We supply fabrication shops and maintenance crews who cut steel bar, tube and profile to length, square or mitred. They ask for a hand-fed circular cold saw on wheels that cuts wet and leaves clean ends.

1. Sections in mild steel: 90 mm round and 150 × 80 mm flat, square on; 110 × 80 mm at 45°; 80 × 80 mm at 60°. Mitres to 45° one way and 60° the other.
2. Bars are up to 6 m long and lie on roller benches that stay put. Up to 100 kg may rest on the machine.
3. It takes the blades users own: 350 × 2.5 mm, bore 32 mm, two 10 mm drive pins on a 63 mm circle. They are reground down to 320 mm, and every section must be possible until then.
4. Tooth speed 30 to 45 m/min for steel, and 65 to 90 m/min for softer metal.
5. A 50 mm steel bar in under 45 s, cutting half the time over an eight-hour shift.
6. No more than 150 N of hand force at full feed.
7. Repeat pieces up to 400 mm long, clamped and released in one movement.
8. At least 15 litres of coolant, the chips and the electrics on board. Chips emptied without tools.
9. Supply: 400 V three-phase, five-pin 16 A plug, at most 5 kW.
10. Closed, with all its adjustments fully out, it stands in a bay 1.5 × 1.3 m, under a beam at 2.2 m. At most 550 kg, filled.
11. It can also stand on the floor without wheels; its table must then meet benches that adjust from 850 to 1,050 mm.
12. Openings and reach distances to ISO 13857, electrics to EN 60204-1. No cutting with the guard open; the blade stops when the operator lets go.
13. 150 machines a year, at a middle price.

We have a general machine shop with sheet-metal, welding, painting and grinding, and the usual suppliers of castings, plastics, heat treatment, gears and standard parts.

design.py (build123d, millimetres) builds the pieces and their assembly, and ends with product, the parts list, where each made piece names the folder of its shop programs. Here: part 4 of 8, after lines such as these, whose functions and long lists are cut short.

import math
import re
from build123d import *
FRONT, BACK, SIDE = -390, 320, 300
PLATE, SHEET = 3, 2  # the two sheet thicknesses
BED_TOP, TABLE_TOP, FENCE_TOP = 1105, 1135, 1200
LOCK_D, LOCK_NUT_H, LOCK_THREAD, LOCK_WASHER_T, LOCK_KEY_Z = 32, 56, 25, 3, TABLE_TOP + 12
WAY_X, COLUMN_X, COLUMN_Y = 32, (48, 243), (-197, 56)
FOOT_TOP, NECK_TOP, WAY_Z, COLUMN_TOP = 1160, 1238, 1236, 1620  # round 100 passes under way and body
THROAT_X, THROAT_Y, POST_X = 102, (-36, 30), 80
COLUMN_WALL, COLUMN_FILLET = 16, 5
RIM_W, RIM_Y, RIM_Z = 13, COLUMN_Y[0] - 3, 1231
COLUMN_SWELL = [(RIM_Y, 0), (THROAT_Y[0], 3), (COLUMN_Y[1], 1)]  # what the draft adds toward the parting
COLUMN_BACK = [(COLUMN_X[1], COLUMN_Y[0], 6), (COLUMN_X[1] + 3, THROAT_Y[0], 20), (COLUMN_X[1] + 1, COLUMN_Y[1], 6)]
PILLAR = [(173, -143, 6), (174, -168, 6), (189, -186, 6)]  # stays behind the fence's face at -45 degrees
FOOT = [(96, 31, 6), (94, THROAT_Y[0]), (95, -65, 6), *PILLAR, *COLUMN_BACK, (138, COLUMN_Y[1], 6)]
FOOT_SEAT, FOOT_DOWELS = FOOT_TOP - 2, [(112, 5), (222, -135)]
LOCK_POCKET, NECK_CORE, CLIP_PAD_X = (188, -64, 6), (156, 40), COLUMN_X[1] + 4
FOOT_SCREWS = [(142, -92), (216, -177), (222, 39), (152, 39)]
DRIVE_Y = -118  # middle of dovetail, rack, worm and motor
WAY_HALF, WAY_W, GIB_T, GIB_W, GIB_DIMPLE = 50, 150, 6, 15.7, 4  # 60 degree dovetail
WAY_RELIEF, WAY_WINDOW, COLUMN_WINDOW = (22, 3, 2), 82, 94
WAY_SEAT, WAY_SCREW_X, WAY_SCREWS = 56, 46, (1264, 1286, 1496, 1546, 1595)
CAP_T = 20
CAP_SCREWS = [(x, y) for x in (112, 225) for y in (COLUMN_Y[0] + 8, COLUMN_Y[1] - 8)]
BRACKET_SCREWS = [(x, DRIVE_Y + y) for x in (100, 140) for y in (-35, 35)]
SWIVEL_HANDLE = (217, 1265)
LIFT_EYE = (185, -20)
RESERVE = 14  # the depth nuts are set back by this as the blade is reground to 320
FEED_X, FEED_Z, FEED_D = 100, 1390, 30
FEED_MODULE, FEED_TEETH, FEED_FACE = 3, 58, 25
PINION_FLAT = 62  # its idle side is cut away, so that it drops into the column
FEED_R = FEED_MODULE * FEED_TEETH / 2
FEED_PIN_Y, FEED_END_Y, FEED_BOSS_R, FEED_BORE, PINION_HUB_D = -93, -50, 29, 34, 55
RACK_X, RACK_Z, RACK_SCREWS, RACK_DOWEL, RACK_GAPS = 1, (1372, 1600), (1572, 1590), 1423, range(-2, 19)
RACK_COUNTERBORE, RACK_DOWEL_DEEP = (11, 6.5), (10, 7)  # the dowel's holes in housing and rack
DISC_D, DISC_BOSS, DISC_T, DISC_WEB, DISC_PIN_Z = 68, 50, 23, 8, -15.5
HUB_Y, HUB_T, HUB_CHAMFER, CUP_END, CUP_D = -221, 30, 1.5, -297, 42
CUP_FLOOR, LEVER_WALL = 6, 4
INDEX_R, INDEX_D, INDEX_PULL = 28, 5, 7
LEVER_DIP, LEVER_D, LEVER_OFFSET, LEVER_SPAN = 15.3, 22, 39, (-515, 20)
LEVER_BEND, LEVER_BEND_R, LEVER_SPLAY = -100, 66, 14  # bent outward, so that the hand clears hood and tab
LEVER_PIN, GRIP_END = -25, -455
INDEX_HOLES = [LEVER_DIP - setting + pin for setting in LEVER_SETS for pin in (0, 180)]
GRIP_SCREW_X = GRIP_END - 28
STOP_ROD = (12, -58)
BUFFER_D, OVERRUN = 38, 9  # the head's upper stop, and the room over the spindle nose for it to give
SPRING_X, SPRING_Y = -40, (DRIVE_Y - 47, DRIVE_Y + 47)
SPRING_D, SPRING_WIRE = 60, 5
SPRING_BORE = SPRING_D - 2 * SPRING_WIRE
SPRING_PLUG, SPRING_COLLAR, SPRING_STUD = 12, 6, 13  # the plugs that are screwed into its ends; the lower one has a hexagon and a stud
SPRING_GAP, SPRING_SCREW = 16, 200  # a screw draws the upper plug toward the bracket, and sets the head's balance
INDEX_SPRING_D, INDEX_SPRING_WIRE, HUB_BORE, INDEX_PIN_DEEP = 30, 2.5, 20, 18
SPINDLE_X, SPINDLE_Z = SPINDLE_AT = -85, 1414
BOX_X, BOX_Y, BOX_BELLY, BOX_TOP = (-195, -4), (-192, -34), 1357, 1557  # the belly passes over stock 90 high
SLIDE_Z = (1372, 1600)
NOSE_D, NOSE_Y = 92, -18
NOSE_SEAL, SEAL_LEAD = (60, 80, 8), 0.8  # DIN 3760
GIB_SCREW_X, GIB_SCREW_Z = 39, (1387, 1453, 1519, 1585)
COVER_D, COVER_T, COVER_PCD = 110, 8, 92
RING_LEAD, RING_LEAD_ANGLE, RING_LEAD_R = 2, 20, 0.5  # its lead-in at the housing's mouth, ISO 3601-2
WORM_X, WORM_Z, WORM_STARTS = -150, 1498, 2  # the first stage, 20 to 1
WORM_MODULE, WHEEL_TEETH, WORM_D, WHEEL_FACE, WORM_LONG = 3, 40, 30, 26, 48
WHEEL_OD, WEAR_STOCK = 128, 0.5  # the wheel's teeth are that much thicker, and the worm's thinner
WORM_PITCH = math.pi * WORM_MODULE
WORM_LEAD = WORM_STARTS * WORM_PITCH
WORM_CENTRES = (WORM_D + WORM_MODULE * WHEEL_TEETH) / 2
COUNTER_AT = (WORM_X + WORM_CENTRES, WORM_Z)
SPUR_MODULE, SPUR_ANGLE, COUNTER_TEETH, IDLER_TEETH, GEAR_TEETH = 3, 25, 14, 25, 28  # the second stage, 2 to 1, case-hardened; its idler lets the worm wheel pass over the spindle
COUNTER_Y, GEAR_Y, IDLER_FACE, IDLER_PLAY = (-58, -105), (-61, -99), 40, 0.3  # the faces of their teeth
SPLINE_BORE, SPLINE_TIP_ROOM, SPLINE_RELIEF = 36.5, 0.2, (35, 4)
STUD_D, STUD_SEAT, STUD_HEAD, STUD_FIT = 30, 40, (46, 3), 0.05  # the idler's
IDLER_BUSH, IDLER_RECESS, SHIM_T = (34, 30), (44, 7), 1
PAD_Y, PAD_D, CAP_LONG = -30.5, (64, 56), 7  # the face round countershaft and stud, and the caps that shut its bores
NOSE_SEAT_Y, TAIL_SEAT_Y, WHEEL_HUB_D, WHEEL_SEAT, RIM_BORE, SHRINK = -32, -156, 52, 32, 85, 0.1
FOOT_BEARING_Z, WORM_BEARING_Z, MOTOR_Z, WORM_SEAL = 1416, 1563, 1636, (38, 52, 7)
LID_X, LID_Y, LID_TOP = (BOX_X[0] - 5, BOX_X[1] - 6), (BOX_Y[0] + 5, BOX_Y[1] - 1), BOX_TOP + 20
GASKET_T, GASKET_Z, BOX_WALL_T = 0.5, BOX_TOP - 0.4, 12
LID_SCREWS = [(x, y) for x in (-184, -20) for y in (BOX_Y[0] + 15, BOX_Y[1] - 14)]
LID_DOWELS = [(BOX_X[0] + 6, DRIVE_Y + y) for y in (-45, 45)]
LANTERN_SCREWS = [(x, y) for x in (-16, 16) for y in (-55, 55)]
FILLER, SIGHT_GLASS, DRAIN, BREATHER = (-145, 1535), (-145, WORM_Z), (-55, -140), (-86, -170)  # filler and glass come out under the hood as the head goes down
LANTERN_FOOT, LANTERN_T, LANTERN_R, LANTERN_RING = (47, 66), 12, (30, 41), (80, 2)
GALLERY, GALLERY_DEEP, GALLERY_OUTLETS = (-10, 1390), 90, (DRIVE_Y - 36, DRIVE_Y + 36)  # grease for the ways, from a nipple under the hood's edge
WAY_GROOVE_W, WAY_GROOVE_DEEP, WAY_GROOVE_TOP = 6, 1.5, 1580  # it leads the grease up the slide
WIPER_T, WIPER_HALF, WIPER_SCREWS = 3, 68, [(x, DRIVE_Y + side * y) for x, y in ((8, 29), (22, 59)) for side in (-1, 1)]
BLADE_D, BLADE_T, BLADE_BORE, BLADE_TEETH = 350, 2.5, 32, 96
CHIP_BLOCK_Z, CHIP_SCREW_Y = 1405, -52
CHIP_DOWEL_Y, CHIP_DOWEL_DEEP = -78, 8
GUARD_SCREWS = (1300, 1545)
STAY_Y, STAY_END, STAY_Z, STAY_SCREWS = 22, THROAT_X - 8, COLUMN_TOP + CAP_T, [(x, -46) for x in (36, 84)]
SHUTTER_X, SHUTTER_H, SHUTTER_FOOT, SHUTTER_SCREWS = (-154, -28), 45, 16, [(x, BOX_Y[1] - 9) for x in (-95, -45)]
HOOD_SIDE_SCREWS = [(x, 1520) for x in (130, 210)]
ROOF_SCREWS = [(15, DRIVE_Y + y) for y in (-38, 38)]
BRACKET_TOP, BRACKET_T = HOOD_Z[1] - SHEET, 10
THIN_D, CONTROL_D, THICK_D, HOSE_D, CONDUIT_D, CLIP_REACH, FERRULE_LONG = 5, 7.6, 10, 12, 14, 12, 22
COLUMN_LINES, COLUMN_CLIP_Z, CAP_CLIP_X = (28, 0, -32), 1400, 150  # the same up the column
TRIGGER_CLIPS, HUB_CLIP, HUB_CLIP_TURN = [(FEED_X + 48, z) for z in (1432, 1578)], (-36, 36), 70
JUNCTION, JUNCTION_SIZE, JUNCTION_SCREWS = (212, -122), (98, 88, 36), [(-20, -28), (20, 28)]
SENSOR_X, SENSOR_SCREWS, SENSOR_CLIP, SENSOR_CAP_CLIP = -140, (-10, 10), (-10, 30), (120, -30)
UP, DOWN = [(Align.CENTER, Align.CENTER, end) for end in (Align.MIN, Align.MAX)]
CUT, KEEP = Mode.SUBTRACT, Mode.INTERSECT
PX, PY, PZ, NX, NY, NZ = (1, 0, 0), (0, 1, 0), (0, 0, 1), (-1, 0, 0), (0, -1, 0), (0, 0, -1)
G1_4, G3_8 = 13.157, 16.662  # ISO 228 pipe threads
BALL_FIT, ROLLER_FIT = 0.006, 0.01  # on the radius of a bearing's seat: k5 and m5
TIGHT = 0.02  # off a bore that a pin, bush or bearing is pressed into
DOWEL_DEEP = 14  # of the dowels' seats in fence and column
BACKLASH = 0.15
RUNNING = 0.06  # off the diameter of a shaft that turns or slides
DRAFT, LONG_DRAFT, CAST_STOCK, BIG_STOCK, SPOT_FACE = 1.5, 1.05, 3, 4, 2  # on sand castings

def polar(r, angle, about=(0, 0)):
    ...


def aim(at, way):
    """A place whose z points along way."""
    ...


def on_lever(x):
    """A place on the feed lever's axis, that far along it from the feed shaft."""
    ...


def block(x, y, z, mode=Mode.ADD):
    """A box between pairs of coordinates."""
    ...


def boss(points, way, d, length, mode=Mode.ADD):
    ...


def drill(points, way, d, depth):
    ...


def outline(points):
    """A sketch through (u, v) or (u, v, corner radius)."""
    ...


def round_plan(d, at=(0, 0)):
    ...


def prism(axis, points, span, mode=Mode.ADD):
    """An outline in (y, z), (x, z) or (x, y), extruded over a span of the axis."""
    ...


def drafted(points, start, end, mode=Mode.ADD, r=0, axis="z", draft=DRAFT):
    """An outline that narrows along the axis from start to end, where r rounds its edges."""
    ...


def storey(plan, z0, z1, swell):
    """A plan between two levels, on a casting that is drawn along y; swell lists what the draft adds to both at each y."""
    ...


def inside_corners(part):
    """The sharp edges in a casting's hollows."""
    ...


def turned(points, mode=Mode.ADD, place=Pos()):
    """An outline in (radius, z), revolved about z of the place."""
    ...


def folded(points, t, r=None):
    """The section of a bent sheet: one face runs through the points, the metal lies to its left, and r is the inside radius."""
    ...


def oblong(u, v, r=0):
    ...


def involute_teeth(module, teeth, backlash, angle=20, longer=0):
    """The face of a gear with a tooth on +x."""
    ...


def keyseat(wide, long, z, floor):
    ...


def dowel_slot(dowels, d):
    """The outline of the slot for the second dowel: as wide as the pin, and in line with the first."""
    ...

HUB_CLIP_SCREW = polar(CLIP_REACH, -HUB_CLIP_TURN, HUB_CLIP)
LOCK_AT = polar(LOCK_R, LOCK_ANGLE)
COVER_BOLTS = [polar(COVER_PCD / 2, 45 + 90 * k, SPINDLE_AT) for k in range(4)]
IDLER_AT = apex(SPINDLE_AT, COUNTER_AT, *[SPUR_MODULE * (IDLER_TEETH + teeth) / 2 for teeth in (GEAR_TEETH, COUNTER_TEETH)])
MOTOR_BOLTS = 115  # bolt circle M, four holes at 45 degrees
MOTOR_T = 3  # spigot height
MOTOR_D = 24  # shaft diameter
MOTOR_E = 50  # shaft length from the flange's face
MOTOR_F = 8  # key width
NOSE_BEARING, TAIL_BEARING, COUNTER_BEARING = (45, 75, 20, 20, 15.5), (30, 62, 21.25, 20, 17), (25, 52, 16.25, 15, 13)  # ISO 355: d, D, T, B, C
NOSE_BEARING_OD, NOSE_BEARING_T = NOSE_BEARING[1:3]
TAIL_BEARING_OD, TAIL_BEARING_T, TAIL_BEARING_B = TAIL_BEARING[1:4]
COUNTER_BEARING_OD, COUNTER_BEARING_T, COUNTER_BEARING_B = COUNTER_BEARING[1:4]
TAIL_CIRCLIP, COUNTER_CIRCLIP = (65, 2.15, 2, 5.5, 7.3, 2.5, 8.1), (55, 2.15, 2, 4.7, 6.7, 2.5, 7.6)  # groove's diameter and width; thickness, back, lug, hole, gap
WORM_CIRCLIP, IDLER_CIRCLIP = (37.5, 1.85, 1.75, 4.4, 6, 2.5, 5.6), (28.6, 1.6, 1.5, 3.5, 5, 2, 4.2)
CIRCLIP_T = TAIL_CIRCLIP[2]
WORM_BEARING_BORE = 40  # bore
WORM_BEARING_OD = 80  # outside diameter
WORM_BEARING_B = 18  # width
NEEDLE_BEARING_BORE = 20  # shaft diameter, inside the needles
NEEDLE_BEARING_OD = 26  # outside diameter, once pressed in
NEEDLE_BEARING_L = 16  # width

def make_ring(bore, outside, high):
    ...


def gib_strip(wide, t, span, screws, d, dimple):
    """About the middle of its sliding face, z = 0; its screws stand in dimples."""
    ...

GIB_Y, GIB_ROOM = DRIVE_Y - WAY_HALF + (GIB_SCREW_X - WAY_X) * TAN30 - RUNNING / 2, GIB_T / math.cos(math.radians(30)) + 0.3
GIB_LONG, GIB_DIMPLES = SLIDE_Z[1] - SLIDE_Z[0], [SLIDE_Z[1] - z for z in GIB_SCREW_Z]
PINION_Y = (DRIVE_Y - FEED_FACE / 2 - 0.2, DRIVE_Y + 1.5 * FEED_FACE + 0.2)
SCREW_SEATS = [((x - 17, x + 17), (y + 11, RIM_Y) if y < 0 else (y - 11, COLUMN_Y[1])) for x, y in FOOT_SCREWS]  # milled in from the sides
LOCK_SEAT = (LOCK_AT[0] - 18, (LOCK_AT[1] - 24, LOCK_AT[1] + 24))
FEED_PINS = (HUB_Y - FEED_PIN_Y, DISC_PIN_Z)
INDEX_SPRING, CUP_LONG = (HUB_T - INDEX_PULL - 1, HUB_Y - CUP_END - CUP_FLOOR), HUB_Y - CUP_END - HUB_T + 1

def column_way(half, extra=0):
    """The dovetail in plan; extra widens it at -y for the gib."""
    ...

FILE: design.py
def column_waist():
    """The room round the neck, which blends into foot and body."""
    x1, (y0, y1), parting, pocket = COLUMN_X[1], COLUMN_Y, THROAT_Y[0], -165
    neck = [(98, 22, 5), (95.8, parting - 5, 9), (171, -85, 10), *PILLAR[1:], (195, PILLAR[-1][1] - 1, 1.5), (196, pocket, 6), (x1 - 9, pocket, 6), (x1 - 8, y0, 1.5), *COLUMN_BACK[:2], (x1 + 1.5, 22, 4)]
    with BuildPart(mode=Mode.PRIVATE) as waist:
        add(storey(oblong((0, x1 + 20), (y0 - 20, y1 + 20)), FOOT_TOP, NECK_TOP, [(2 * y - parting, COLUMN_SWELL[1][1] - 2 * more) for y, more in COLUMN_SWELL]))
        prism("z", neck, (FOOT_TOP, NECK_TOP), CUT)
        fillet(waist.edges(Select.NEW).filter_by(Axis.Z, reverse=True), COLUMN_FILLET)
    return waist.part


def column_pattern():
    """Moulded on its side, and parted along the edge of the throat."""
    (x0, x1), (y0, y1), parting = COLUMN_X, COLUMN_Y, THROAT_Y[0]
    ways = [(x0 - 3, parting), (x0, RIM_Y), (x0 + RIM_W, RIM_Y, 1)]
    with BuildPart(mode=Mode.PRIVATE) as pattern:
        add(storey(FOOT, TABLE_TOP - CAST_STOCK, NECK_TOP, COLUMN_SWELL))
        add(storey([*ways, (x0 + RIM_W + 0.5, y0, 2), *COLUMN_BACK, (POST_X, y1, 2), (POST_X - 2, parting)], NECK_TOP - 10, COLUMN_TOP + CAST_STOCK, COLUMN_SWELL))
        add(column_waist(), mode=CUT)
        add(storey([*ways, (x0 + RIM_W + 0.5, y0), (x0 + RIM_W + 4, parting)], RIM_Z, NECK_TOP + 1, COLUMN_SWELL))
        fillet(pattern.edges().sort_by_distance((x0 + RIM_W + 2, DRIVE_Y, NECK_TOP))[0], 3)
        add(storey([(x1, -44), (CLIP_PAD_X + 3, -44), (CLIP_PAD_X + 4, parting), (CLIP_PAD_X + 2, 48), (x1, 48)], COLUMN_CLIP_Z - 10, COLUMN_CLIP_Z + 10, COLUMN_SWELL))  # for the cable clips
        fillet(pattern.edges(Select.NEW), 2)
    return pattern.part


def column_cores():
    """The room inside, the throat for the blade guard, and the pocket of the mitre lock."""
    x1, (y0, y1), w, parting = COLUMN_X[1], COLUMN_Y, COLUMN_WALL, THROAT_Y[0]
    with BuildPart(mode=Mode.PRIVATE) as room:
        prism("z", [(x, y, 8) for x, y in ((WAY_SEAT + w, y0 + w), (x1 - w, y0 + w), (x1 - w, y1 - w), (THROAT_X + w, y1 - w), (THROAT_X + w, parting - w), (WAY_SEAT + w, parting - w))],
              (NECK_TOP + w, COLUMN_TOP + 10))
        fillet(room.edges().group_by(Axis.Z)[0], 6)
        for span in ((y0, PINION_Y[0] + CAST_STOCK), (PINION_Y[1] - CAST_STOCK, parting)):  # bosses of the feed shaft
            prism("y", oblong((0, FEED_X + FEED_BOSS_R), (FEED_Z - FEED_BOSS_R, FEED_Z + FEED_BOSS_R), FEED_BOSS_R - 1), span, CUT)
            fillet(room.edges(Select.NEW), COLUMN_FILLET)
        boss([(NECK_CORE[0], parting, NECK_TOP + w)], NZ, NECK_CORE[1], NECK_TOP + w - TABLE_TOP + 10)
    with BuildPart(mode=Mode.PRIVATE) as pocket:
        for y in LOCK_POCKET[1:]:
            drafted(oblong((LOCK_POCKET[0], x1 + 50), (FOOT_TOP + 2, NECK_TOP - 4), 8), parting, y, r=6, axis="y")
    with BuildPart(mode=Mode.PRIVATE) as throat:
        add(storey([(10, parting), (THROAT_X, parting, 5), (THROAT_X, THROAT_Y[1], 2.5), (12, THROAT_Y[1])], SILL_UNDER - RESERVE - 3, COLUMN_TOP + CAST_STOCK, COLUMN_SWELL))
        fillet(throat.edges().sort_by_distance((THROAT_X, 0, NECK_TOP))[0], 2)
    return [room.part, throat.part, pocket.part]


def make_column():
    (y0, y1), w, seat = COLUMN_Y, COLUMN_WALL, (FOOT_SEAT, FOOT_SEAT + 20)
    with BuildPart() as column:
        add(column_pattern())
        add(column_cores(), mode=CUT)
        block((0, CLIP_PAD_X), (-SIDE, SIDE), (TABLE_TOP, COLUMN_TOP), KEEP)
        block((0, WAY_SEAT), (BOX_Y[0], 0), (FENCE_TOP, COLUMN_TOP), CUT)  # seat and datum edge of the way
        block((0, WAY_SEAT + w), (BOX_Y[0], 0), (FENCE_TOP, WAY_Z), CUT)  # the stock passes here
        prism("x", oblong(PINION_Y, (FEED_Z - COLUMN_WINDOW, FEED_Z + COLUMN_WINDOW), 8), (WAY_SEAT, FEED_X + FEED_BOSS_R + 1), CUT)
        for xs, ys in SCREW_SEATS:
            prism("y", oblong(xs, seat, 6), ys, CUT)
        prism("x", oblong(LOCK_SEAT[1], seat, 6), (LOCK_SEAT[0], CLIP_PAD_X), CUT)
        drill([(WAY_SEAT, DRIVE_Y, z) for z in WAY_SCREWS], PX, 10, w + 4)  # M10
        drill([(FEED_X, y0, FEED_Z)], PY, FEED_BORE - TIGHT, FEED_END_Y + 3 - y0)
        drill([(x, y, TABLE_TOP) for x, y in FOOT_SCREWS], PZ, 13.5, FOOT_SEAT - TABLE_TOP)
        drill([(*FOOT_DOWELS[0], TABLE_TOP)], PZ, 8, DOWEL_DEEP)
        prism("z", dowel_slot(FOOT_DOWELS, 8), (TABLE_TOP, TABLE_TOP + DOWEL_DEEP), CUT)
        drill([(*LOCK_AT, TABLE_TOP)], PZ, 16.5, FOOT_SEAT - TABLE_TOP)
        drill([(CLIP_PAD_X, LOCK_AT[1], LOCK_KEY_Z)], NX, 6, CLIP_PAD_X - LOCK_AT[0])  # M6
        drill([(SWIVEL_HANDLE[0], y0, SWIVEL_HANDLE[1])], PY, 10, w + 4)  # M10
        drill([(x, y, COLUMN_TOP) for x, y in CAP_SCREWS], NZ, 8, 20)  # M8
        drill([(THROAT_X, 0, z) for z in GUARD_SCREWS], PX, 8, w)  # M8
        drill([(x, y1, z) for x, z in HOOD_SIDE_SCREWS], NY, 8, w + 2)  # M8
        drill([(x + CLIP_REACH, y0, z) for x, z in TRIGGER_CLIPS], PY, 4, 10)  # M4
        drill([(CLIP_PAD_X, y + CLIP_REACH, COLUMN_CLIP_Z) for y in COLUMN_LINES], NX, 4, 10)  # M4
    return column.part


def make_column_way():
    """Hardened and ground; the pinion reaches the rack through its window."""
    with BuildPart() as way:
        block((COLUMN_X[0], WAY_SEAT), (BOX_Y[0], BOX_Y[0] + WAY_W), (WAY_Z, COLUMN_TOP))
        prism("z", column_way(WAY_HALF), (WAY_Z, COLUMN_TOP))
        prism("z", oblong((0, WAY_X + WAY_RELIEF[1]), (DRIVE_Y - WAY_RELIEF[0], DRIVE_Y + WAY_RELIEF[0]), WAY_RELIEF[2]), (WAY_Z, COLUMN_TOP), CUT)
        prism("x", oblong((DRIVE_Y - FEED_FACE / 2 - 2, DRIVE_Y + FEED_FACE / 2 + 2), (FEED_Z - WAY_WINDOW, FEED_Z + WAY_WINDOW), 6.5), (WAY_X, WAY_SEAT), CUT)
        drill([(WAY_X, DRIVE_Y, z) for z in WAY_SCREWS], PX, 11, WAY_SEAT - WAY_X)
        drill([(WAY_X, DRIVE_Y, z) for z in WAY_SCREWS], PX, 17.5, WAY_SCREW_X - WAY_X)
    return way.part


CAP_THREADS = {4: [*[(CAP_CLIP_X, y + CLIP_REACH) for y in COLUMN_LINES[:2]], (SENSOR_CAP_CLIP[0] + CLIP_REACH, SENSOR_CAP_CLIP[1])],
               5: [(JUNCTION[0] + x, JUNCTION[1] + y) for x, y in JUNCTION_SCREWS], 8: STAY_SCREWS, 10: BRACKET_SCREWS, 12: [LIFT_EYE]}
CAP_THREAD_DEEP = {d: min(2.5 * d, CAP_T) for d in CAP_THREADS}


def make_column_cap():
    (x0, x1), (y0, y1) = COLUMN_X, COLUMN_Y
    with BuildPart() as cap:
        prism("z", [(x0, y0, 3), (x1, y0, 6), (x1, y1 - 1, 6), (THROAT_X, y1 - 1, 3), (THROAT_X, THROAT_Y[0], 6), (STOP_ROD[0] - BUFFER_D / 2, THROAT_Y[0], 10), (STOP_ROD[0] - BUFFER_D / 2, STOP_ROD[1] - 22, 10), (x0, STOP_ROD[1] - 40, 6)], (COLUMN_TOP, COLUMN_TOP + CAP_T))
        drill([(x, y, COLUMN_TOP) for x, y in CAP_SCREWS], PZ, 9, CAP_T)
        drill([(*STOP_ROD, COLUMN_TOP)], PZ, 14, CAP_T)
        for d, points in CAP_THREADS.items():  # the M12 takes a lifting eye
            drill([(x, y, COLUMN_TOP + CAP_T) for x, y in points], NZ, d, CAP_THREAD_DEEP[d])
    return cap.part


def make_spring_bracket():
    foot = COLUMN_TOP + CAP_T
    with BuildPart() as bracket:
        prism("y", folded([(SPRING_X - 20, BRACKET_TOP - BRACKET_T), (50, BRACKET_TOP - BRACKET_T), (50, foot), (158, foot)], BRACKET_T, 16), (DRIVE_Y - 58, DRIVE_Y + 58))
        drill([(x, y, foot) for x, y in BRACKET_SCREWS], PZ, 11, BRACKET_T)
        drill([(x, y, BRACKET_TOP) for x, y in ROOF_SCREWS], NZ, 8, BRACKET_T)  # M8
        drill([(SPRING_X, y, BRACKET_TOP) for y in SPRING_Y], NZ, 9, BRACKET_T)
    return bracket.part


SPRING_ENDS = (LID_TOP + SPRING_COLLAR, BRACKET_TOP - BRACKET_T - SPRING_GAP)


def make_return_spring():
    """Close-coiled strand; its last coils are screwed onto plug and foot. Two lift the head, each with 375 N at the top and 590 N at the bottom."""
    return make_ring(SPRING_BORE, SPRING_D, SPRING_ENDS[1] - SPRING_ENDS[0])


def make_gib():
    return gib_strip(GIB_W, GIB_T, (0.5, GIB_LONG - 0.5), GIB_DIMPLES, 8, GIB_DIMPLE)


def make_rack():
    line, pitch, flank = FEED_X - FEED_R, math.pi * FEED_MODULE, math.tan(math.radians(20))
    tip, root, teeth = line + FEED_MODULE, line - 1.25 * FEED_MODULE, []
    for k in RACK_GAPS:
        z, half = FEED_Z + k * pitch, pitch / 4 + BACKLASH / 2
        teeth += [(tip, z - half - FEED_MODULE * flank), (root, z - half + 1.25 * FEED_MODULE * flank), (root, z + half - 1.25 * FEED_MODULE * flank), (tip, z + half + FEED_MODULE * flank)]
    with BuildPart() as rack:
        prism("y", [(RACK_X, RACK_Z[0]), (root, RACK_Z[0]), *teeth[2:], (tip, RACK_Z[1]), (RACK_X, RACK_Z[1])], (DRIVE_Y - FEED_FACE / 2, DRIVE_Y + FEED_FACE / 2))
        drill([(tip, DRIVE_Y, z) for z in RACK_SCREWS], NX, 6.4, tip - RACK_X)
        drill([(tip, DRIVE_Y, z) for z in RACK_SCREWS], NX, *RACK_COUNTERBORE)
        drill([(RACK_X, DRIVE_Y, RACK_DOWEL)], PX, 8, RACK_DOWEL_DEEP[1])
    return rack.part


def make_pinion():
    with BuildPart() as pinion:
        extrude(involute_teeth(FEED_MODULE, FEED_TEETH, BACKLASH), FEED_FACE / 2, both=True)
        boss([(0, 0, 0)], NZ, PINION_HUB_D, 1.5 * FEED_FACE)
        Hole(FEED_D / 2)
        block((PINION_FLAT, 2 * FEED_R), (-FEED_R, FEED_R), (-FEED_FACE, FEED_FACE), CUT)
        drill([(0, -PINION_HUB_D / 2, DRIVE_Y - FEED_PIN_Y)], PY, 8, PINION_HUB_D)
    return pinion.part


def make_feed_shaft():
    """The hub's seat begins at z = 0 and runs outward."""
    inner, outer, r, seat = HUB_Y - FEED_END_Y, INDEX_SPRING[1], (FEED_D - RUNNING) / 2, (HUB_BORE - RUNNING) / 2
    with BuildPart() as shaft:
        turned([(0, inner), (r - 1, inner), (r, inner + 2), (r, -DISC_WEB), (seat, -DISC_WEB), (seat, outer - 1), (seat - 1, outer), (4, outer), (4, outer - 20), (0, outer - 20)])  # M8 in its end
        drill([(0, -FEED_D / 2, z) for z in FEED_PINS], PY, 8, FEED_D)
    return shaft.part


def make_index_disc():
    r, neck = DISC_D / 2, DISC_BOSS / 2
    with BuildPart() as disc:
        turned([(HUB_BORE / 2, 0), (r - 1, 0), (r, -1), (r, -INDEX_PULL), (neck, -INDEX_PULL), (neck, 1 - DISC_T), (neck - 1, -DISC_T), (FEED_D / 2, -DISC_T), (FEED_D / 2, -DISC_WEB), (HUB_BORE / 2, -DISC_WEB)])
        with Locations(*[polar(INDEX_R, angle) for angle in INDEX_HOLES]):
            Hole(INDEX_D / 2 + 0.05, INDEX_PULL)
        drill([(0, -neck, DISC_PIN_Z)], PY, 8, DISC_BOSS)
    return disc.part


def make_lever_hub():
    """Drawn with the lever along -x."""
    with BuildPart() as hub:
        prism("z", [(-52, -48, 46), (48, -48, 3), (58, 38, 5), (26, 54, 10), (-52, 54, 14)], (0, HUB_T))
        chamfer(hub.edges().group_by(Axis.Z)[-1], HUB_CHAMFER)
        Hole(HUB_BORE / 2)
        drill([(0, 0, HUB_T)], NZ, CUP_D + 1, INDEX_PULL + 1)
        drill([(side * INDEX_R, 0, 0) for side in (-1, 1)], PZ, INDEX_D - TIGHT, INDEX_PIN_DEEP)
        drill([(*HUB_CLIP_SCREW, 0)], PZ, 4, 7)  # M4
        drill([(LEVER_SPAN[1], LEVER_OFFSET, HUB_T / 2)], NX, LEVER_D, 80)
        drill([(LEVER_PIN, LEVER_OFFSET, 0)], PZ, 6, HUB_T)
    return hub.part


def make_feed_lever():
    with BuildPart() as lever:
        with BuildLine() as path:
            FilletPolyline(*[on_lever(x).position for x in (LEVER_SPAN[1], LEVER_BEND, LEVER_SPAN[0])], radius=LEVER_BEND_R)
        with BuildSketch(Plane.YZ.offset(LEVER_SPAN[1])):
            Circle(LEVER_D / 2)
            Circle(LEVER_D / 2 - LEVER_WALL, mode=CUT)
        sweep(path=path.wire())
        drill([(LEVER_PIN, 0, -LEVER_D / 2)], PZ, 6, LEVER_D)
        with Locations(on_lever(GRIP_SCREW_X)):
            Cylinder(2, LEVER_D, align=DOWN, mode=CUT)  # M4
    return lever.part


def make_spring_cup():
    with BuildPart() as cup:
        turned([(16, 0), (CUP_D / 2, 0), (CUP_D / 2, CUP_LONG, 2), (4.25, CUP_LONG), (4.25, CUP_LONG - CUP_FLOOR), (16, CUP_LONG - CUP_FLOOR)])
    return cup.part


def make_index_spring():
    return make_ring(INDEX_SPRING_D - 2 * INDEX_SPRING_WIRE, INDEX_SPRING_D, INDEX_SPRING[1] - INDEX_SPRING[0])


# Gearbox

SLIDE_BACK = COLUMN_X[0] - 1
SLIDE_GROOVE = [(x - RUNNING / 2, y) for x, y in column_way(WAY_HALF + 0.05, GIB_ROOM)]
RACK_GROOVE = (DRIVE_Y - FEED_FACE / 2 - 1, DRIVE_Y + FEED_FACE / 2 + 1)
OIL_X, OIL_Y, OIL_FLOOR = (BOX_X[0] + BOX_WALL_T, BOX_X[1] - 16), (BOX_Y[0] + BOX_WALL_T, BOX_Y[1] - BOX_WALL_T), BOX_BELLY + 11
CORE_ROOM = 4  # from a gear's tips to the casting's skin
STUD_BOSS_Y, TAIL_BOSS_Y = COUNTER_Y[0] + CAST_STOCK, BOX_Y[0] + 23
COUNTER_TIP, IDLER_TIP, GEAR_TIP = [SPUR_MODULE * (teeth / 2 + 1) for teeth in (COUNTER_TEETH, IDLER_TEETH, GEAR_TEETH)]
NOSE_BORES = [(NOSE_SEAL[1] - TIGHT, NOSE_SEAL[2]), (NOSE_BEARING_OD - TIGHT, NOSE_Y - NOSE_SEAT_Y + NOSE_BEARING_T), (67, NOSE_Y - GEAR_Y[0])]  # diameter and depth: seal, bearing 32009, shoulder
TAIL_BORE, TAIL_DEEP = TAIL_BEARING_OD - TIGHT, 46  # for bearing 32206: plain, so that it is bored in line with the nose
TAIL_MOUTH_R = TAIL_BORE / 2 + RING_LEAD * math.tan(math.radians(RING_LEAD_ANGLE))
CIRCLIP_WALL = TAIL_SEAT_Y + CIRCLIP_T  # the side of the groove that takes the preload
COUNTER_ENDS, COUNTER_DEEP = [((COUNTER_AT[0], y, WORM_Z), way) for y, way in ((PAD_Y, NY), (BOX_Y[0], PY))], 27
CUP_SEAT = CAP_LONG + CIRCLIP_T + SHIM_T  # from either end; the shims set the bearings' play and centre the wheel on the worm
COUNTER_SEATS = (CUP_SEAT + COUNTER_BEARING_T - PAD_Y, -BOX_Y[0] - CUP_SEAT - COUNTER_BEARING_T)
FOOT_BORE, FOOT_SHELF, WORM_FOOT = NEEDLE_BEARING_OD - TIGHT, FOOT_BEARING_Z + NEEDLE_BEARING_L, FOOT_BEARING_Z + 1 - WORM_Z  # the worm ends clear of the floor
CHIP_SEAT, CHIP_SEAT_Y = oblong((BOX_X[0] - 40, BOX_X[0]), (CHIP_BLOCK_Z - 27, CHIP_BLOCK_Z + 27), 11), -102
CAST_BELLY, LEDGE = BOX_BELLY - 5, (BOX_Y[0] + 152, SPINDLE_Z - 44)
FRONT_LEDGE = BOX_X[0] + 10
WORM_BEARING_RELIEF, WORM_COLLAR, WORM_COLLAR_T = 70, 48, 8
WHEEL_POCKET = oblong((COUNTER_AT[0] - 30, COUNTER_AT[0] + 30), (DRIVE_Y - 17, DRIVE_Y + 17), 9), WORM_Z + WHEEL_OD / 2 + 2  # in the lid
LID_THREADS = [(WORM_X + x, DRIVE_Y + y, LID_TOP) for x, y in LANTERN_SCREWS] + [(SPRING_X, y, LID_TOP) for y in SPRING_Y]
LANTERN_H, LANTERN_RECESS, WORM_SEAL_Z = MOTOR_Z - LID_TOP, WORM_BEARING_Z + WORM_BEARING_B - LID_TOP, 20
LANTERN_WAIST = (LANTERN_T, LANTERN_H - LANTERN_T)
BELL_D, BELL_RECESS = 140, [(47.5, LANTERN_H), (47.5, LANTERN_H - 3.5), (LANTERN_R[0] - 2, LANTERN_H - 3.5)]  # IEC 90 B14 bell
BELL_BOLTS = [polar(MOTOR_BOLTS / 2, 45 + 90 * k) for k in range(4)]
LANTERN_STEPS = [(LANTERN_RING[0] + 2.8 * LANTERN_RING[1], 0.75 * LANTERN_RING[1]), (WORM_BEARING_OD + RUNNING, LANTERN_RECESS), (WORM_BEARING_RELIEF, LANTERN_RECESS + 4),
                 (44, WORM_SEAL_Z + 2)]  # diameter and depth: O-ring, bearing, circlip, shoulder
LANTERN_SEAL_SEAT = (WORM_SEAL[1] - 2 * TIGHT, (WORM_SEAL_Z - WORM_SEAL[2], WORM_SEAL_Z + 1))
WORM_SEAT, WORM_TOP, WORM_NECK = WORM_BEARING_Z - WORM_Z, MOTOR_Z - MOTOR_T - 1 - WORM_Z, WORM_D - 2.5 * WORM_MODULE - 0.1
WORM_SOCKET, WORM_KEYWAY = MOTOR_Z - MOTOR_E - 2 - WORM_Z, MOTOR_D / 2 + 3.3  # for the motor's shaft and its key, DIN 6885
WORM_BORE, WORM_KEYWAY_END = MOTOR_D + 0.05, WORM_SOCKET + 4  # E7, as a hollow input shaft has it
ARBOR_THREAD, ARBOR_DRILLED, SPINDLE_THREAD = (-8, 32), 40, (-BOX_Y[0] - 16, -BOX_Y[0] - 4)  # M16 left-hand, M30 x 1.5
WHEEL_KEY, WHEEL_HUB_END = (10, 50, 30 - COUNTER_Y[1], WHEEL_SEAT / 2 - 5), COUNTER_SEATS[1] + DRIVE_Y  # two, DIN 6885: width, length, middle, floor
RIM_KEY, RIM_KEYWAY = (8, 25, 0, RIM_BORE / 2 - 4), RIM_BORE / 2 + 3.3  # two, for the shrink fit slackens in hot oil
HUB_KEYWAY, TAB_SLOT = WHEEL_SEAT / 2 + 3.3, (6, 28, SPINDLE_THREAD[1], 12)
GEAR_FACE, SPLINE_SPAN = GEAR_Y[0] - GEAR_Y[1], (SPLINE_RELIEF[1] - GEAR_Y[0], -GEAR_Y[1] - 1)
STUD_SHOULDER = PAD_Y - COUNTER_Y[0]
STUD_GROOVE = STUD_SHOULDER + IDLER_FACE - IDLER_RECESS[1] + 2 * IDLER_PLAY + SHIM_T
STUD_LONG, STUD_PULLER = STUD_GROOVE + 4.4, (12, 20)


def gear_housing_pattern():
    """Parted at the blade's side."""
    front, belly, back, under, stock = BOX_X[0] - 3, CAST_BELLY, SLIDE_BACK + 2 * CAST_STOCK, SLIDE_Z[0] - 2 * CAST_STOCK, 2 * CAST_STOCK
    side = [(front, BOX_TOP + stock), (front, 1372, 12), (-154, belly, 30), (-36, belly, 30), (-10, under, 10), (back, under), (back, SLIDE_Z[1] + stock),
            (LID_X[1] + 1, SLIDE_Z[1] + stock), (LID_X[1] + 1, BOX_TOP + stock, 4)]
    with BuildSketch(mode=Mode.PRIVATE) as pad:
        add([round_plan(PAD_D[0], COUNTER_AT), round_plan(PAD_D[1], IDLER_AT)])
        fillet(pad.vertices().sort_by_distance((*[(a + b) / 2 for a, b in zip(COUNTER_AT, IDLER_AT)], 0))[:2], 6)
    with BuildPart(mode=Mode.PRIVATE) as pattern:
        drafted(side, BOX_Y[1], BOX_Y[0] - CAST_STOCK, r=8, axis="y", draft=LONG_DRAFT)
        drafted(round_plan(NOSE_D + 0.5, SPINDLE_AT), BOX_Y[1], NOSE_Y + CAST_STOCK, axis="y")
        drafted(pad.sketch, BOX_Y[1], PAD_Y + CAST_STOCK, axis="y")
        fillet(inside_corners(pattern.part), 2)
    return pattern.part


def oil_room():
    (x0, x1), (y0, y1), (near, far) = OIL_X, BOX_Y, OIL_Y
    spindle, counter, idler = [aim((x, 0, z), PY) for x, z in (SPINDLE_AT, COUNTER_AT, IDLER_AT)]
    nose_face, stud_face, tail_face = GEAR_Y[0] + CAST_STOCK, STUD_BOSS_Y, TAIL_BOSS_Y
    with BuildSketch(mode=Mode.PRIVATE) as plan:
        add(outline(oblong((x0 - 0.2, x1 + 0.2), (near - 0.2, far + 0.2))))
        with Locations(*LID_SCREWS):
            Circle(12, mode=CUT)
        fillet(plan.vertices(), 5)
    with BuildPart(mode=Mode.PRIVATE) as room:
        prism("y", [(x0, BOX_TOP + 10), (x0, 1383, 6), (-150, OIL_FLOOR, 8), (-45, OIL_FLOOR, 8), (x1, 1405, 8), (x1, BOX_TOP + 10)], OIL_Y)
        fillet(room.edges().filter_by(Plane.XZ).filter_by_position(Axis.Z, 0, BOX_TOP), 4)
        prism("z", plan.sketch, (BOX_BELLY, BOX_TOP + 10), KEEP)
        for axis, r, face in ((spindle, 52, nose_face), (counter, 36, stud_face), (idler, 32, stud_face)):  # bosses on the blade's side
            turned([(0, y1), (r + 6, y1), (r + 6, far + 0.5), (r, far, 4), (r, face, 2), (0, face)], CUT, axis)
        for axis, r in ((spindle, COVER_D / 2), (counter, 36)):
            turned([(0, y0), (r + 6, y0), (r + 6, near - 0.5), (r, near, 4), (r, tail_face, 2), (0, tail_face)], CUT, axis)
        turned([(0, y0), (48, y0), (48, tail_face - 0.5), (42, tail_face, 4), (42, TAIL_SEAT_Y + 8, 2), (0, TAIL_SEAT_Y + 8)], CUT, spindle)
        prism("z", oblong((x0 - 20, WORM_X + 20), (DRIVE_Y - 20, DRIVE_Y + 20), 19), (FOOT_BEARING_Z - 8, FOOT_SHELF), CUT)  # carries the worm's foot
        for axis, tip, (a, b) in ((spindle, GEAR_TIP, (GEAR_Y[1] - CORE_ROOM, nose_face)), (counter, WHEEL_OD / 2, [DRIVE_Y + side * (WHEEL_FACE / 2 + CORE_ROOM) for side in (-1, 1)]),
                                  (idler, IDLER_TIP, (GEAR_Y[0], stud_face))):
            turned([(0, a), (tip + CORE_ROOM, a, 2), (tip + CORE_ROOM, b, 2), (0, b)], place=axis)
        for (x, z), d, start, end in ((SPINDLE_AT, NOSE_BORES[-1][0], DRIVE_Y, NOSE_Y), (SPINDLE_AT, TAIL_BEARING_OD, y0, DRIVE_Y), (COUNTER_AT, COUNTER_BEARING_OD, y0, PAD_Y)):
            boss([(x, start - CAST_STOCK, z)], PY, d - 2 * CAST_STOCK, end - start + 2 * CAST_STOCK)
    return room.part

def make_gear_housing():
    (x0, _), (y0, y1), (gx, gz), stud = BOX_X, BOX_Y, GALLERY, [(IDLER_AT[0], PAD_Y, IDLER_AT[1])]
    with BuildPart() as housing:
        add(gear_housing_pattern())
        add(oil_room(), mode=CUT)
        block((FRONT, SLIDE_BACK), (y0, NOSE_Y), (BOX_BELLY, SLIDE_Z[1]), KEEP)
        block((FRONT, LID_X[1] + 1), (y0, 0), (GASKET_Z, SLIDE_Z[1]), CUT)
        block((BOX_X[1], SLIDE_BACK), (y0, 0), (BOX_BELLY, SLIDE_Z[0]), CUT)  # for the wiper
        prism("y", CHIP_SEAT, (CHIP_SEAT_Y, y1), CUT)
        block((FRONT, 0), (LEDGE[0], NOSE_Y), (0, LEDGE[1]), CUT)  # for the mill's vise; under the nose it presses on the guard's sill
        block((FRONT, FRONT_LEDGE), (LEDGE[0], y1), (0, BOX_TOP), CUT)  # for the mill's vise
        turned(oblong((NOSE_D / 2 + 2, BLADE_D / 2), (PAD_Y, NOSE_Y)), CUT, aim((SPINDLE_X, 0, SPINDLE_Z), PY))
        for d, deep in NOSE_BORES:
            drill([(SPINDLE_X, NOSE_Y, SPINDLE_Z)], NY, d, deep)
        with Locations(aim((SPINDLE_X, NOSE_Y, SPINDLE_Z), NY)):
            Cone(NOSE_SEAL[1] / 2 + SEAL_LEAD, NOSE_SEAL[1] / 2 - SEAL_LEAD, 2 * SEAL_LEAD, align=UP, mode=CUT)  # leads the seal in
        turned([(0, -1), (TAIL_MOUTH_R + 1, -1), (TAIL_MOUTH_R + 1, 0), (TAIL_MOUTH_R, 0, RING_LEAD_R), (TAIL_BORE / 2, RING_LEAD, RING_LEAD_R), (TAIL_BORE / 2, TAIL_DEEP), (0, TAIL_DEEP)],
               CUT, aim((SPINDLE_X, y0, SPINDLE_Z), PY))
        drill([(SPINDLE_X, CIRCLIP_WALL, SPINDLE_Z)], NY, *TAIL_CIRCLIP[:2])
        for at, way in COUNTER_ENDS:
            drill([at], way, COUNTER_BEARING_OD, COUNTER_DEEP)  # H7: bearing 30205
            drill([Vector(at) + Vector(way) * CAP_LONG], way, *COUNTER_CIRCLIP[:2])
        drill(stud, NY, STUD_SEAT, COUNTER_DEEP)
        drill(stud, NY, STUD_HEAD[0] + 0.5, STUD_HEAD[1])
        drill([(WORM_X, DRIVE_Y, FOOT_BEARING_Z)], PZ, FOOT_BORE, NEEDLE_BEARING_L)
        prism("z", SLIDE_GROOVE, SLIDE_Z, CUT)
        block((RACK_X, SLIDE_BACK), RACK_GROOVE, SLIDE_Z, CUT)
        drill([(RACK_X, DRIVE_Y, z) for z in RACK_SCREWS], NX, 6, RACK_X - LID_X[1])  # M6
        drill([(RACK_X, DRIVE_Y, RACK_DOWEL)], NX, 8 - TIGHT, RACK_DOWEL_DEEP[0])
        drill([(GIB_SCREW_X, y0, z) for z in GIB_SCREW_Z], PY, 8, 28)  # M8
        drill([(x, y, GASKET_Z) for x, y in LID_SCREWS], NZ, 8, 22)  # M8
        drill([(x, y, GASKET_Z) for x, y in LID_DOWELS], NZ, 6 - TIGHT / 2, 12)
        drill([(*STOP_ROD, SLIDE_Z[1])], NZ, 12, 22)  # M12
        drill([(x, y, SLIDE_Z[0]) for x, y in WIPER_SCREWS], PZ, 4, 9)  # M4
        drill([(x, y0, z) for x, z in COVER_BOLTS], PY, 6, 14)  # M6
        drill([(x0, CHIP_SCREW_Y, CHIP_BLOCK_Z)], PX, 8, 13)  # M8
        drill([(x0, CHIP_DOWEL_Y, CHIP_BLOCK_Z)], PX, 6 - TIGHT / 2, CHIP_DOWEL_DEEP)
        drill([(x, y0, z) for x, z in (SIGHT_GLASS, FILLER)], PY, G3_8, BOX_WALL_T + 1)
        drill([(*DRAIN, BOX_BELLY)], PZ, G1_4, BOX_WALL_T + 1)
        drill([(gx, y0, gz)], PY, 9, y1 - y0)
        drill([(gx, y0, gz)], PY, 10, 10)  # M10 x 1
        drill([(gx, y1, gz)], NY, 11.8, GALLERY_DEEP)
        drill([(gx, y1, gz)], NY, G1_4, 12)
        with BuildSketch(Plane.YZ.offset(WAY_X)), Locations(*[(y, (gz + WAY_GROOVE_TOP) / 2) for y in GALLERY_OUTLETS]):
            SlotCenterToCenter(WAY_GROOVE_TOP - gz, WAY_GROOVE_W, rotation=90)
        extrude(amount=-WAY_GROOVE_DEEP, mode=CUT)
        drill([(WAY_X, y, gz) for y in GALLERY_OUTLETS], NX, WAY_GROOVE_W, WAY_X - gx)
    return housing.part


def wiper_plate(gap, t):
    """It stands that far off the ways."""
    with BuildPart(mode=Mode.PRIVATE) as plate:
        prism("z", oblong((BOX_X[1] + 1, SLIDE_BACK), (DRIVE_Y - WIPER_HALF, DRIVE_Y + WIPER_HALF), 4), (-t, 0))
        prism("z", [(x - gap * (x == WAY_X), y) for x, y in column_way(WAY_HALF + 1.5 * gap)], (-t, 0), CUT)
        prism("z", oblong((FEED_X - FEED_R - 4, WAY_SEAT), (DRIVE_Y - WAY_RELIEF[0], DRIVE_Y + WAY_RELIEF[0]), 4), (-t, 0), CUT)
        drill([(x, y, 0) for x, y in WIPER_SCREWS], NZ, 4.5, t)
    return plate.part


def make_way_wiper():
    return wiper_plate(-0.2, WIPER_T)


def make_wiper_retainer():
    return wiper_plate(1.5, SHEET)


def make_lid_gasket():
    with BuildPart() as gasket:
        prism("z", oblong((BOX_X[0], LID_X[1]), LID_Y, 5), (0, GASKET_T))
        block(OIL_X, OIL_Y, (0, GASKET_T), CUT)
        boss([(x, y, 0) for x, y in LID_SCREWS], PZ, 19, GASKET_T)
        drill([(x, y, 0) for x, y in LID_SCREWS], PZ, 9, GASKET_T)
        drill([(x, y, 0) for x, y in LID_DOWELS], PZ, 6.5, GASKET_T)
    return gasket.part


def gearbox_lid_casting():
    """Parted at its top, which lies lowest in the mould."""
    top, under = LID_TOP + CAST_STOCK, BOX_TOP - CAST_STOCK
    with BuildPart(mode=Mode.PRIVATE) as casting:
        drafted(oblong(LID_X, LID_Y, 5), top, under)
        drafted(round_plan(WORM_COLLAR - 2 * CAST_STOCK, (WORM_X, DRIVE_Y)), under, top, CUT)
    return casting.part


def make_gearbox_lid():
    worm, thick = [(WORM_X, DRIVE_Y, LID_TOP)], LID_TOP - BOX_TOP
    with BuildPart() as lid:
        add(gearbox_lid_casting())
        block((FRONT, 0), (-SIDE, 0), (BOX_TOP, LID_TOP), KEEP)
        drill(worm, NZ, WORM_BEARING_OD, LID_TOP - WORM_BEARING_Z)  # H7: bearing 6208
        drill(worm, NZ, WORM_BEARING_RELIEF, LID_TOP - WORM_BEARING_Z + 1)
        drill(worm, NZ, WORM_COLLAR + 2, thick)
        prism("z", WHEEL_POCKET[0], (BOX_TOP, WHEEL_POCKET[1]), CUT)
        drill([(x, y, LID_TOP) for x, y in LID_SCREWS], NZ, 9, thick)
        drill([(x, y, LID_TOP) for x, y in LID_SCREWS], NZ, 14, 9)
        drill([(*LID_DOWELS[0], LID_TOP)], NZ, 6, thick)
        prism("z", dowel_slot(LID_DOWELS, 6), (BOX_TOP, LID_TOP), CUT)
        drill(LID_THREADS, NZ, 8, 15)  # M8
        drill([(x, y, LID_TOP) for x, y in SHUTTER_SCREWS], NZ, 5, 10)  # M5
        drill([(*BREATHER, LID_TOP)], NZ, G3_8, thick)
    return lid.part


def lantern_pattern():
    """Parted through its axis."""
    (u, v), swell, (low, high) = LANTERN_FOOT, [(-75, 0), (0, 1.5), (75, 0)], LANTERN_WAIST
    with BuildPart(mode=Mode.PRIVATE) as pattern:
        add(storey([(-u, -v, 14), (u, -v, 14), (u + 1.5, 0), (u, v, 14), (-u, v, 14), (-u - 1.5, 0)], -CAST_STOCK, low + 2, swell))
        add(storey(round_plan(BELL_D + 2 * CAST_STOCK), high - 2, LANTERN_H + CAST_STOCK, swell))
        turned([(0, low + 2), (LANTERN_R[1] + 6, low + 2), (LANTERN_R[1], low + 3, 4), (LANTERN_R[1], high - 3, 4), (LANTERN_R[1] + 6, high - 2), (0, high - 2)])
    return pattern.part


def lantern_core():
    neck = LANTERN_STEPS[3][0] / 2 - CAST_STOCK
    with BuildPart(mode=Mode.PRIVATE) as core:
        turned([(0, -46), (neck, -35), (neck, WORM_SEAL_Z), (LANTERN_R[0], WORM_SEAL_Z, 3), (LANTERN_R[0], LANTERN_H + 30), (0, LANTERN_H + 48)])
    return core.part


def make_motor_lantern():
    """Centred on the worm's bearing, whose outer ring it holds down."""
    (low, high), collar = LANTERN_WAIST, LANTERN_R[1] + 5
    with BuildPart() as lantern:
        add(lantern_pattern())
        add(lantern_core(), mode=CUT)
        turned([(0, 0), (BELL_D, 0), (BELL_D, low), (collar, low), (collar, high), (BELL_D / 2, high), (BELL_D / 2, LANTERN_H), *BELL_RECESS, (0, BELL_RECESS[-1][1])], KEEP)
        for d, deep in LANTERN_STEPS:
            drill([(0, 0, 0)], PZ, d, deep)
        prism("z", round_plan(LANTERN_SEAL_SEAT[0]), LANTERN_SEAL_SEAT[1], CUT)
        drill([(x, y, 0) for x, y in LANTERN_SCREWS], PZ, 9, LANTERN_T)
        drill([(x, y, LANTERN_H) for x, y in BELL_BOLTS], NZ, 9, LANTERN_T)
    return lantern.part


def worm_blank():
    """z = 0 is the height of the countershaft; the motor's shaft goes into its upper end."""
    tip, neck, foot, half = WORM_D / 2 + WORM_MODULE, WORM_NECK / 2, WORM_FOOT, WORM_LONG / 2
    journal, seat, land, groove = NEEDLE_BEARING_BORE / 2, WORM_BEARING_BORE / 2 + BALL_FIT, WORM_SEAL[0] / 2, WORM_SEAT + WORM_BEARING_B
    with BuildPart(mode=Mode.PRIVATE) as blank:
        turned([(0, foot), (journal - 0.4, foot), (journal, foot + 0.7), (journal, foot + NEEDLE_BEARING_L + 1), (neck, foot + NEEDLE_BEARING_L + 3),
                (neck, -half - 3), (tip, 1 - half), (tip, half), (neck, half), (neck, WORM_SEAT - WORM_COLLAR_T), (WORM_COLLAR / 2, WORM_SEAT - WORM_COLLAR_T), (WORM_COLLAR / 2, WORM_SEAT),
                (seat, WORM_SEAT), (seat, groove + 5.5), (land, groove + 7), (land, WORM_TOP - 3), (land - 1.5, WORM_TOP),
                (WORM_BORE / 2 + 0.5, WORM_TOP), (WORM_BORE / 2, WORM_TOP - 1), (WORM_BORE / 2, WORM_SOCKET), (0, WORM_SOCKET)])
        turned(oblong((WORM_CIRCLIP[0] / 2, seat), (groove, groove + WORM_CIRCLIP[1])), CUT)
    return blank.part


def worm_groove(r):
    """Half the width of the worm's groove at that radius."""
    return (WORM_PITCH / 2 + WEAR_STOCK + BACKLASH) / 2 + (r - WORM_D / 2) * math.tan(math.radians(20))


def make_worm():
    """Two starts, right-hand."""
    out, root = WORM_D / 2 + WORM_MODULE + 0.5, WORM_D / 2 - 1.25 * WORM_MODULE
    gap = Plane.XZ * outline([(root, -worm_groove(root)), (out, -worm_groove(out)), (out, worm_groove(out)), (root, worm_groove(root))])
    groove = Solid.sweep(gap.face(), Edge.make_helix(WORM_LEAD, WORM_LEAD, WORM_D / 2), is_frenet=True)
    with BuildPart() as worm:
        add(worm_blank())
        for k in range(-5, 3):
            add(Pos(0, 0, k * WORM_PITCH) * groove, mode=CUT)
        block((-MOTOR_F / 2, MOTOR_F / 2), (0, WORM_KEYWAY), (WORM_KEYWAY_END, WORM_TOP), CUT)
    return worm.part


def wheel_flank(u, z, side):
    """The point of the wheel that is touched by the worm's flank at u from its axis and z from the middle plane."""
    thread = lambda at: WORM_LEAD * math.atan2(z, at) / math.tau + side * (WORM_PITCH / 2 + BACKLASH - worm_groove(math.hypot(at, z)))
    across = (WORM_D / 2 - u) * 0.02 / (thread(u + 0.01) - thread(u - 0.01))  # there its normal passes through the pitch point
    return Vector(WORM_CENTRES - u, across, 0).rotate(Axis.Z, (thread(u) - across) / WORM_PITCH * 360 / WHEEL_TEETH)


def wheel_gap(z):
    """The section of a tooth space at z, with a round root."""
    crest, clear = [math.sqrt((WORM_D / 2 + k * WORM_MODULE) ** 2 - z ** 2) for k in (1, 1.25)]
    ends = {side: next(u for u in (crest - k / 50 for k in range(50, 400)) if wheel_flank(u, z, side).length > WHEEL_OD / 2 + 0.5) for side in (-1, 1)}
    rise, fall = [[wheel_flank(u, z, side) for u in (crest, (crest + end) / 2, end)] for side, end in ends.items()]
    root = polar(WORM_CENTRES - clear, math.degrees(math.atan2(z, clear)) * WORM_STARTS / WHEEL_TEETH)
    return Pos(0, 0, z) * Face(Wire([*[Edge.make_three_point_arc(*arc) for arc in (rise[::-1], (rise[0], root, fall[0]), fall)], Edge.make_line(fall[2], rise[2])]))


def worm_wheel_blank():
    with BuildPart(mode=Mode.PRIVATE) as blank:
        Cylinder(WHEEL_OD / 2, WHEEL_FACE)
        Torus(WORM_CENTRES, WORM_D / 2 - WORM_MODULE, mode=CUT)  # throat
        Hole(RIM_BORE / 2)
    return blank.part


def make_worm_wheel():
    """Throated, with teeth that wrap round the worm and bear on it in lines across the face."""
    gap = loft([wheel_gap((WHEEL_FACE + 1) * k / 8) for k in range(-4, 5)], mode=Mode.PRIVATE)
    with BuildPart() as wheel:
        add(worm_wheel_blank())
        Box(RIM_KEY[0], 2 * RIM_KEYWAY, WHEEL_FACE, mode=CUT)
        with PolarLocations(0, WHEEL_TEETH, 180 / WHEEL_TEETH):
            add(gap, mode=CUT)
    return wheel.part


def make_wheel_hub():
    bore, seat, face, end = WHEEL_SEAT / 2, (RIM_BORE + SHRINK) / 2, WHEEL_FACE / 2, WHEEL_HUB_END
    with BuildPart() as hub:
        turned([(bore, 1 - face), (bore + 0.5, -face), (seat, -face), (seat, face - 1), (seat - 0.5, face), (WHEEL_HUB_D / 2, face), (WHEEL_HUB_D / 2, end - 1), (WHEEL_HUB_D / 2 - 1, end), (bore, end)])
        block((-WHEEL_KEY[0] / 2, WHEEL_KEY[0] / 2), (-HUB_KEYWAY, HUB_KEYWAY), (-face, end), CUT)
        for floor in (RIM_KEY[3], -RIM_KEY[3] - RIM_KEY[0]):
            keyseat(*RIM_KEY[:3], floor)
    return hub.part


def hobbed(teeth, span, module=SPUR_MODULE, backlash=BACKLASH, angle=SPUR_ANGLE):
    with BuildSketch(mode=Mode.PRIVATE) as gaps:
        Circle(module * (teeth / 2 + 2))
        add(involute_teeth(module, teeth, backlash, angle), mode=CUT)
    prism("z", gaps.sketch, span, CUT)


def countershaft_blank():
    """z = 0 is the blade's middle plane; z runs into the gearbox."""
    (near, far), (front, back), journal, seat = COUNTER_SEATS, [-y for y in COUNTER_Y], COUNTER_BEARING[0] / 2 + BALL_FIT, WHEEL_SEAT / 2
    start, end = near - COUNTER_BEARING_B, far + COUNTER_BEARING_B
    with BuildPart(mode=Mode.PRIVATE) as blank:
        turned([(0, start), (journal - 1, start), (journal, start + 1), (journal, near), (seat - 0.5, near), (seat - 0.5, front), (COUNTER_TIP, front), (COUNTER_TIP, back), (seat, back),
                (seat, far - 2), (seat - 1, far - 1), (journal, far - 1), (journal, end - 1), (journal - 1, end), (0, end)])
    return blank.part


def make_countershaft():
    with BuildPart() as shaft:
        add(countershaft_blank())
        hobbed(COUNTER_TEETH, [-y for y in COUNTER_Y])
        for floor in (WHEEL_KEY[3], -WHEEL_KEY[3] - WHEEL_KEY[0]):
            keyseat(*WHEEL_KEY[:3], floor)
    return shaft.part


def idler_blank():
    with BuildPart(mode=Mode.PRIVATE) as blank:
        add(make_ring(IDLER_BUSH[0] - TIGHT, 2 * IDLER_TIP, IDLER_FACE))
        drill([(0, 0, IDLER_FACE)], NZ, *IDLER_RECESS)
    return blank.part


def make_idler_gear():
    with BuildPart() as idler:
        add(idler_blank())
        hobbed(IDLER_TEETH, (0, IDLER_FACE))
    return idler.part


def make_idler_stud():
    """Pressed in from outside, with its head flush."""
    head, seat, r = STUD_HEAD[0] / 2, (STUD_SEAT + STUD_FIT) / 2, (STUD_D - RUNNING) / 2
    with BuildPart() as stud:
        turned([(0, 0), (head, 0), (head, STUD_HEAD[1]), (seat, STUD_HEAD[1]), (seat, STUD_SHOULDER - 1.5), (seat - 0.5, STUD_SHOULDER), (r, STUD_SHOULDER), (r, STUD_LONG - 1), (r - 0.5, STUD_LONG), (0, STUD_LONG)])
        turned(oblong((IDLER_CIRCLIP[0] / 2, r), (STUD_GROOVE, STUD_GROOVE + IDLER_CIRCLIP[1])), CUT)
        drill([(0, 0, 0)], PZ, *STUD_PULLER)  # M12, to draw it out
    return stud.part
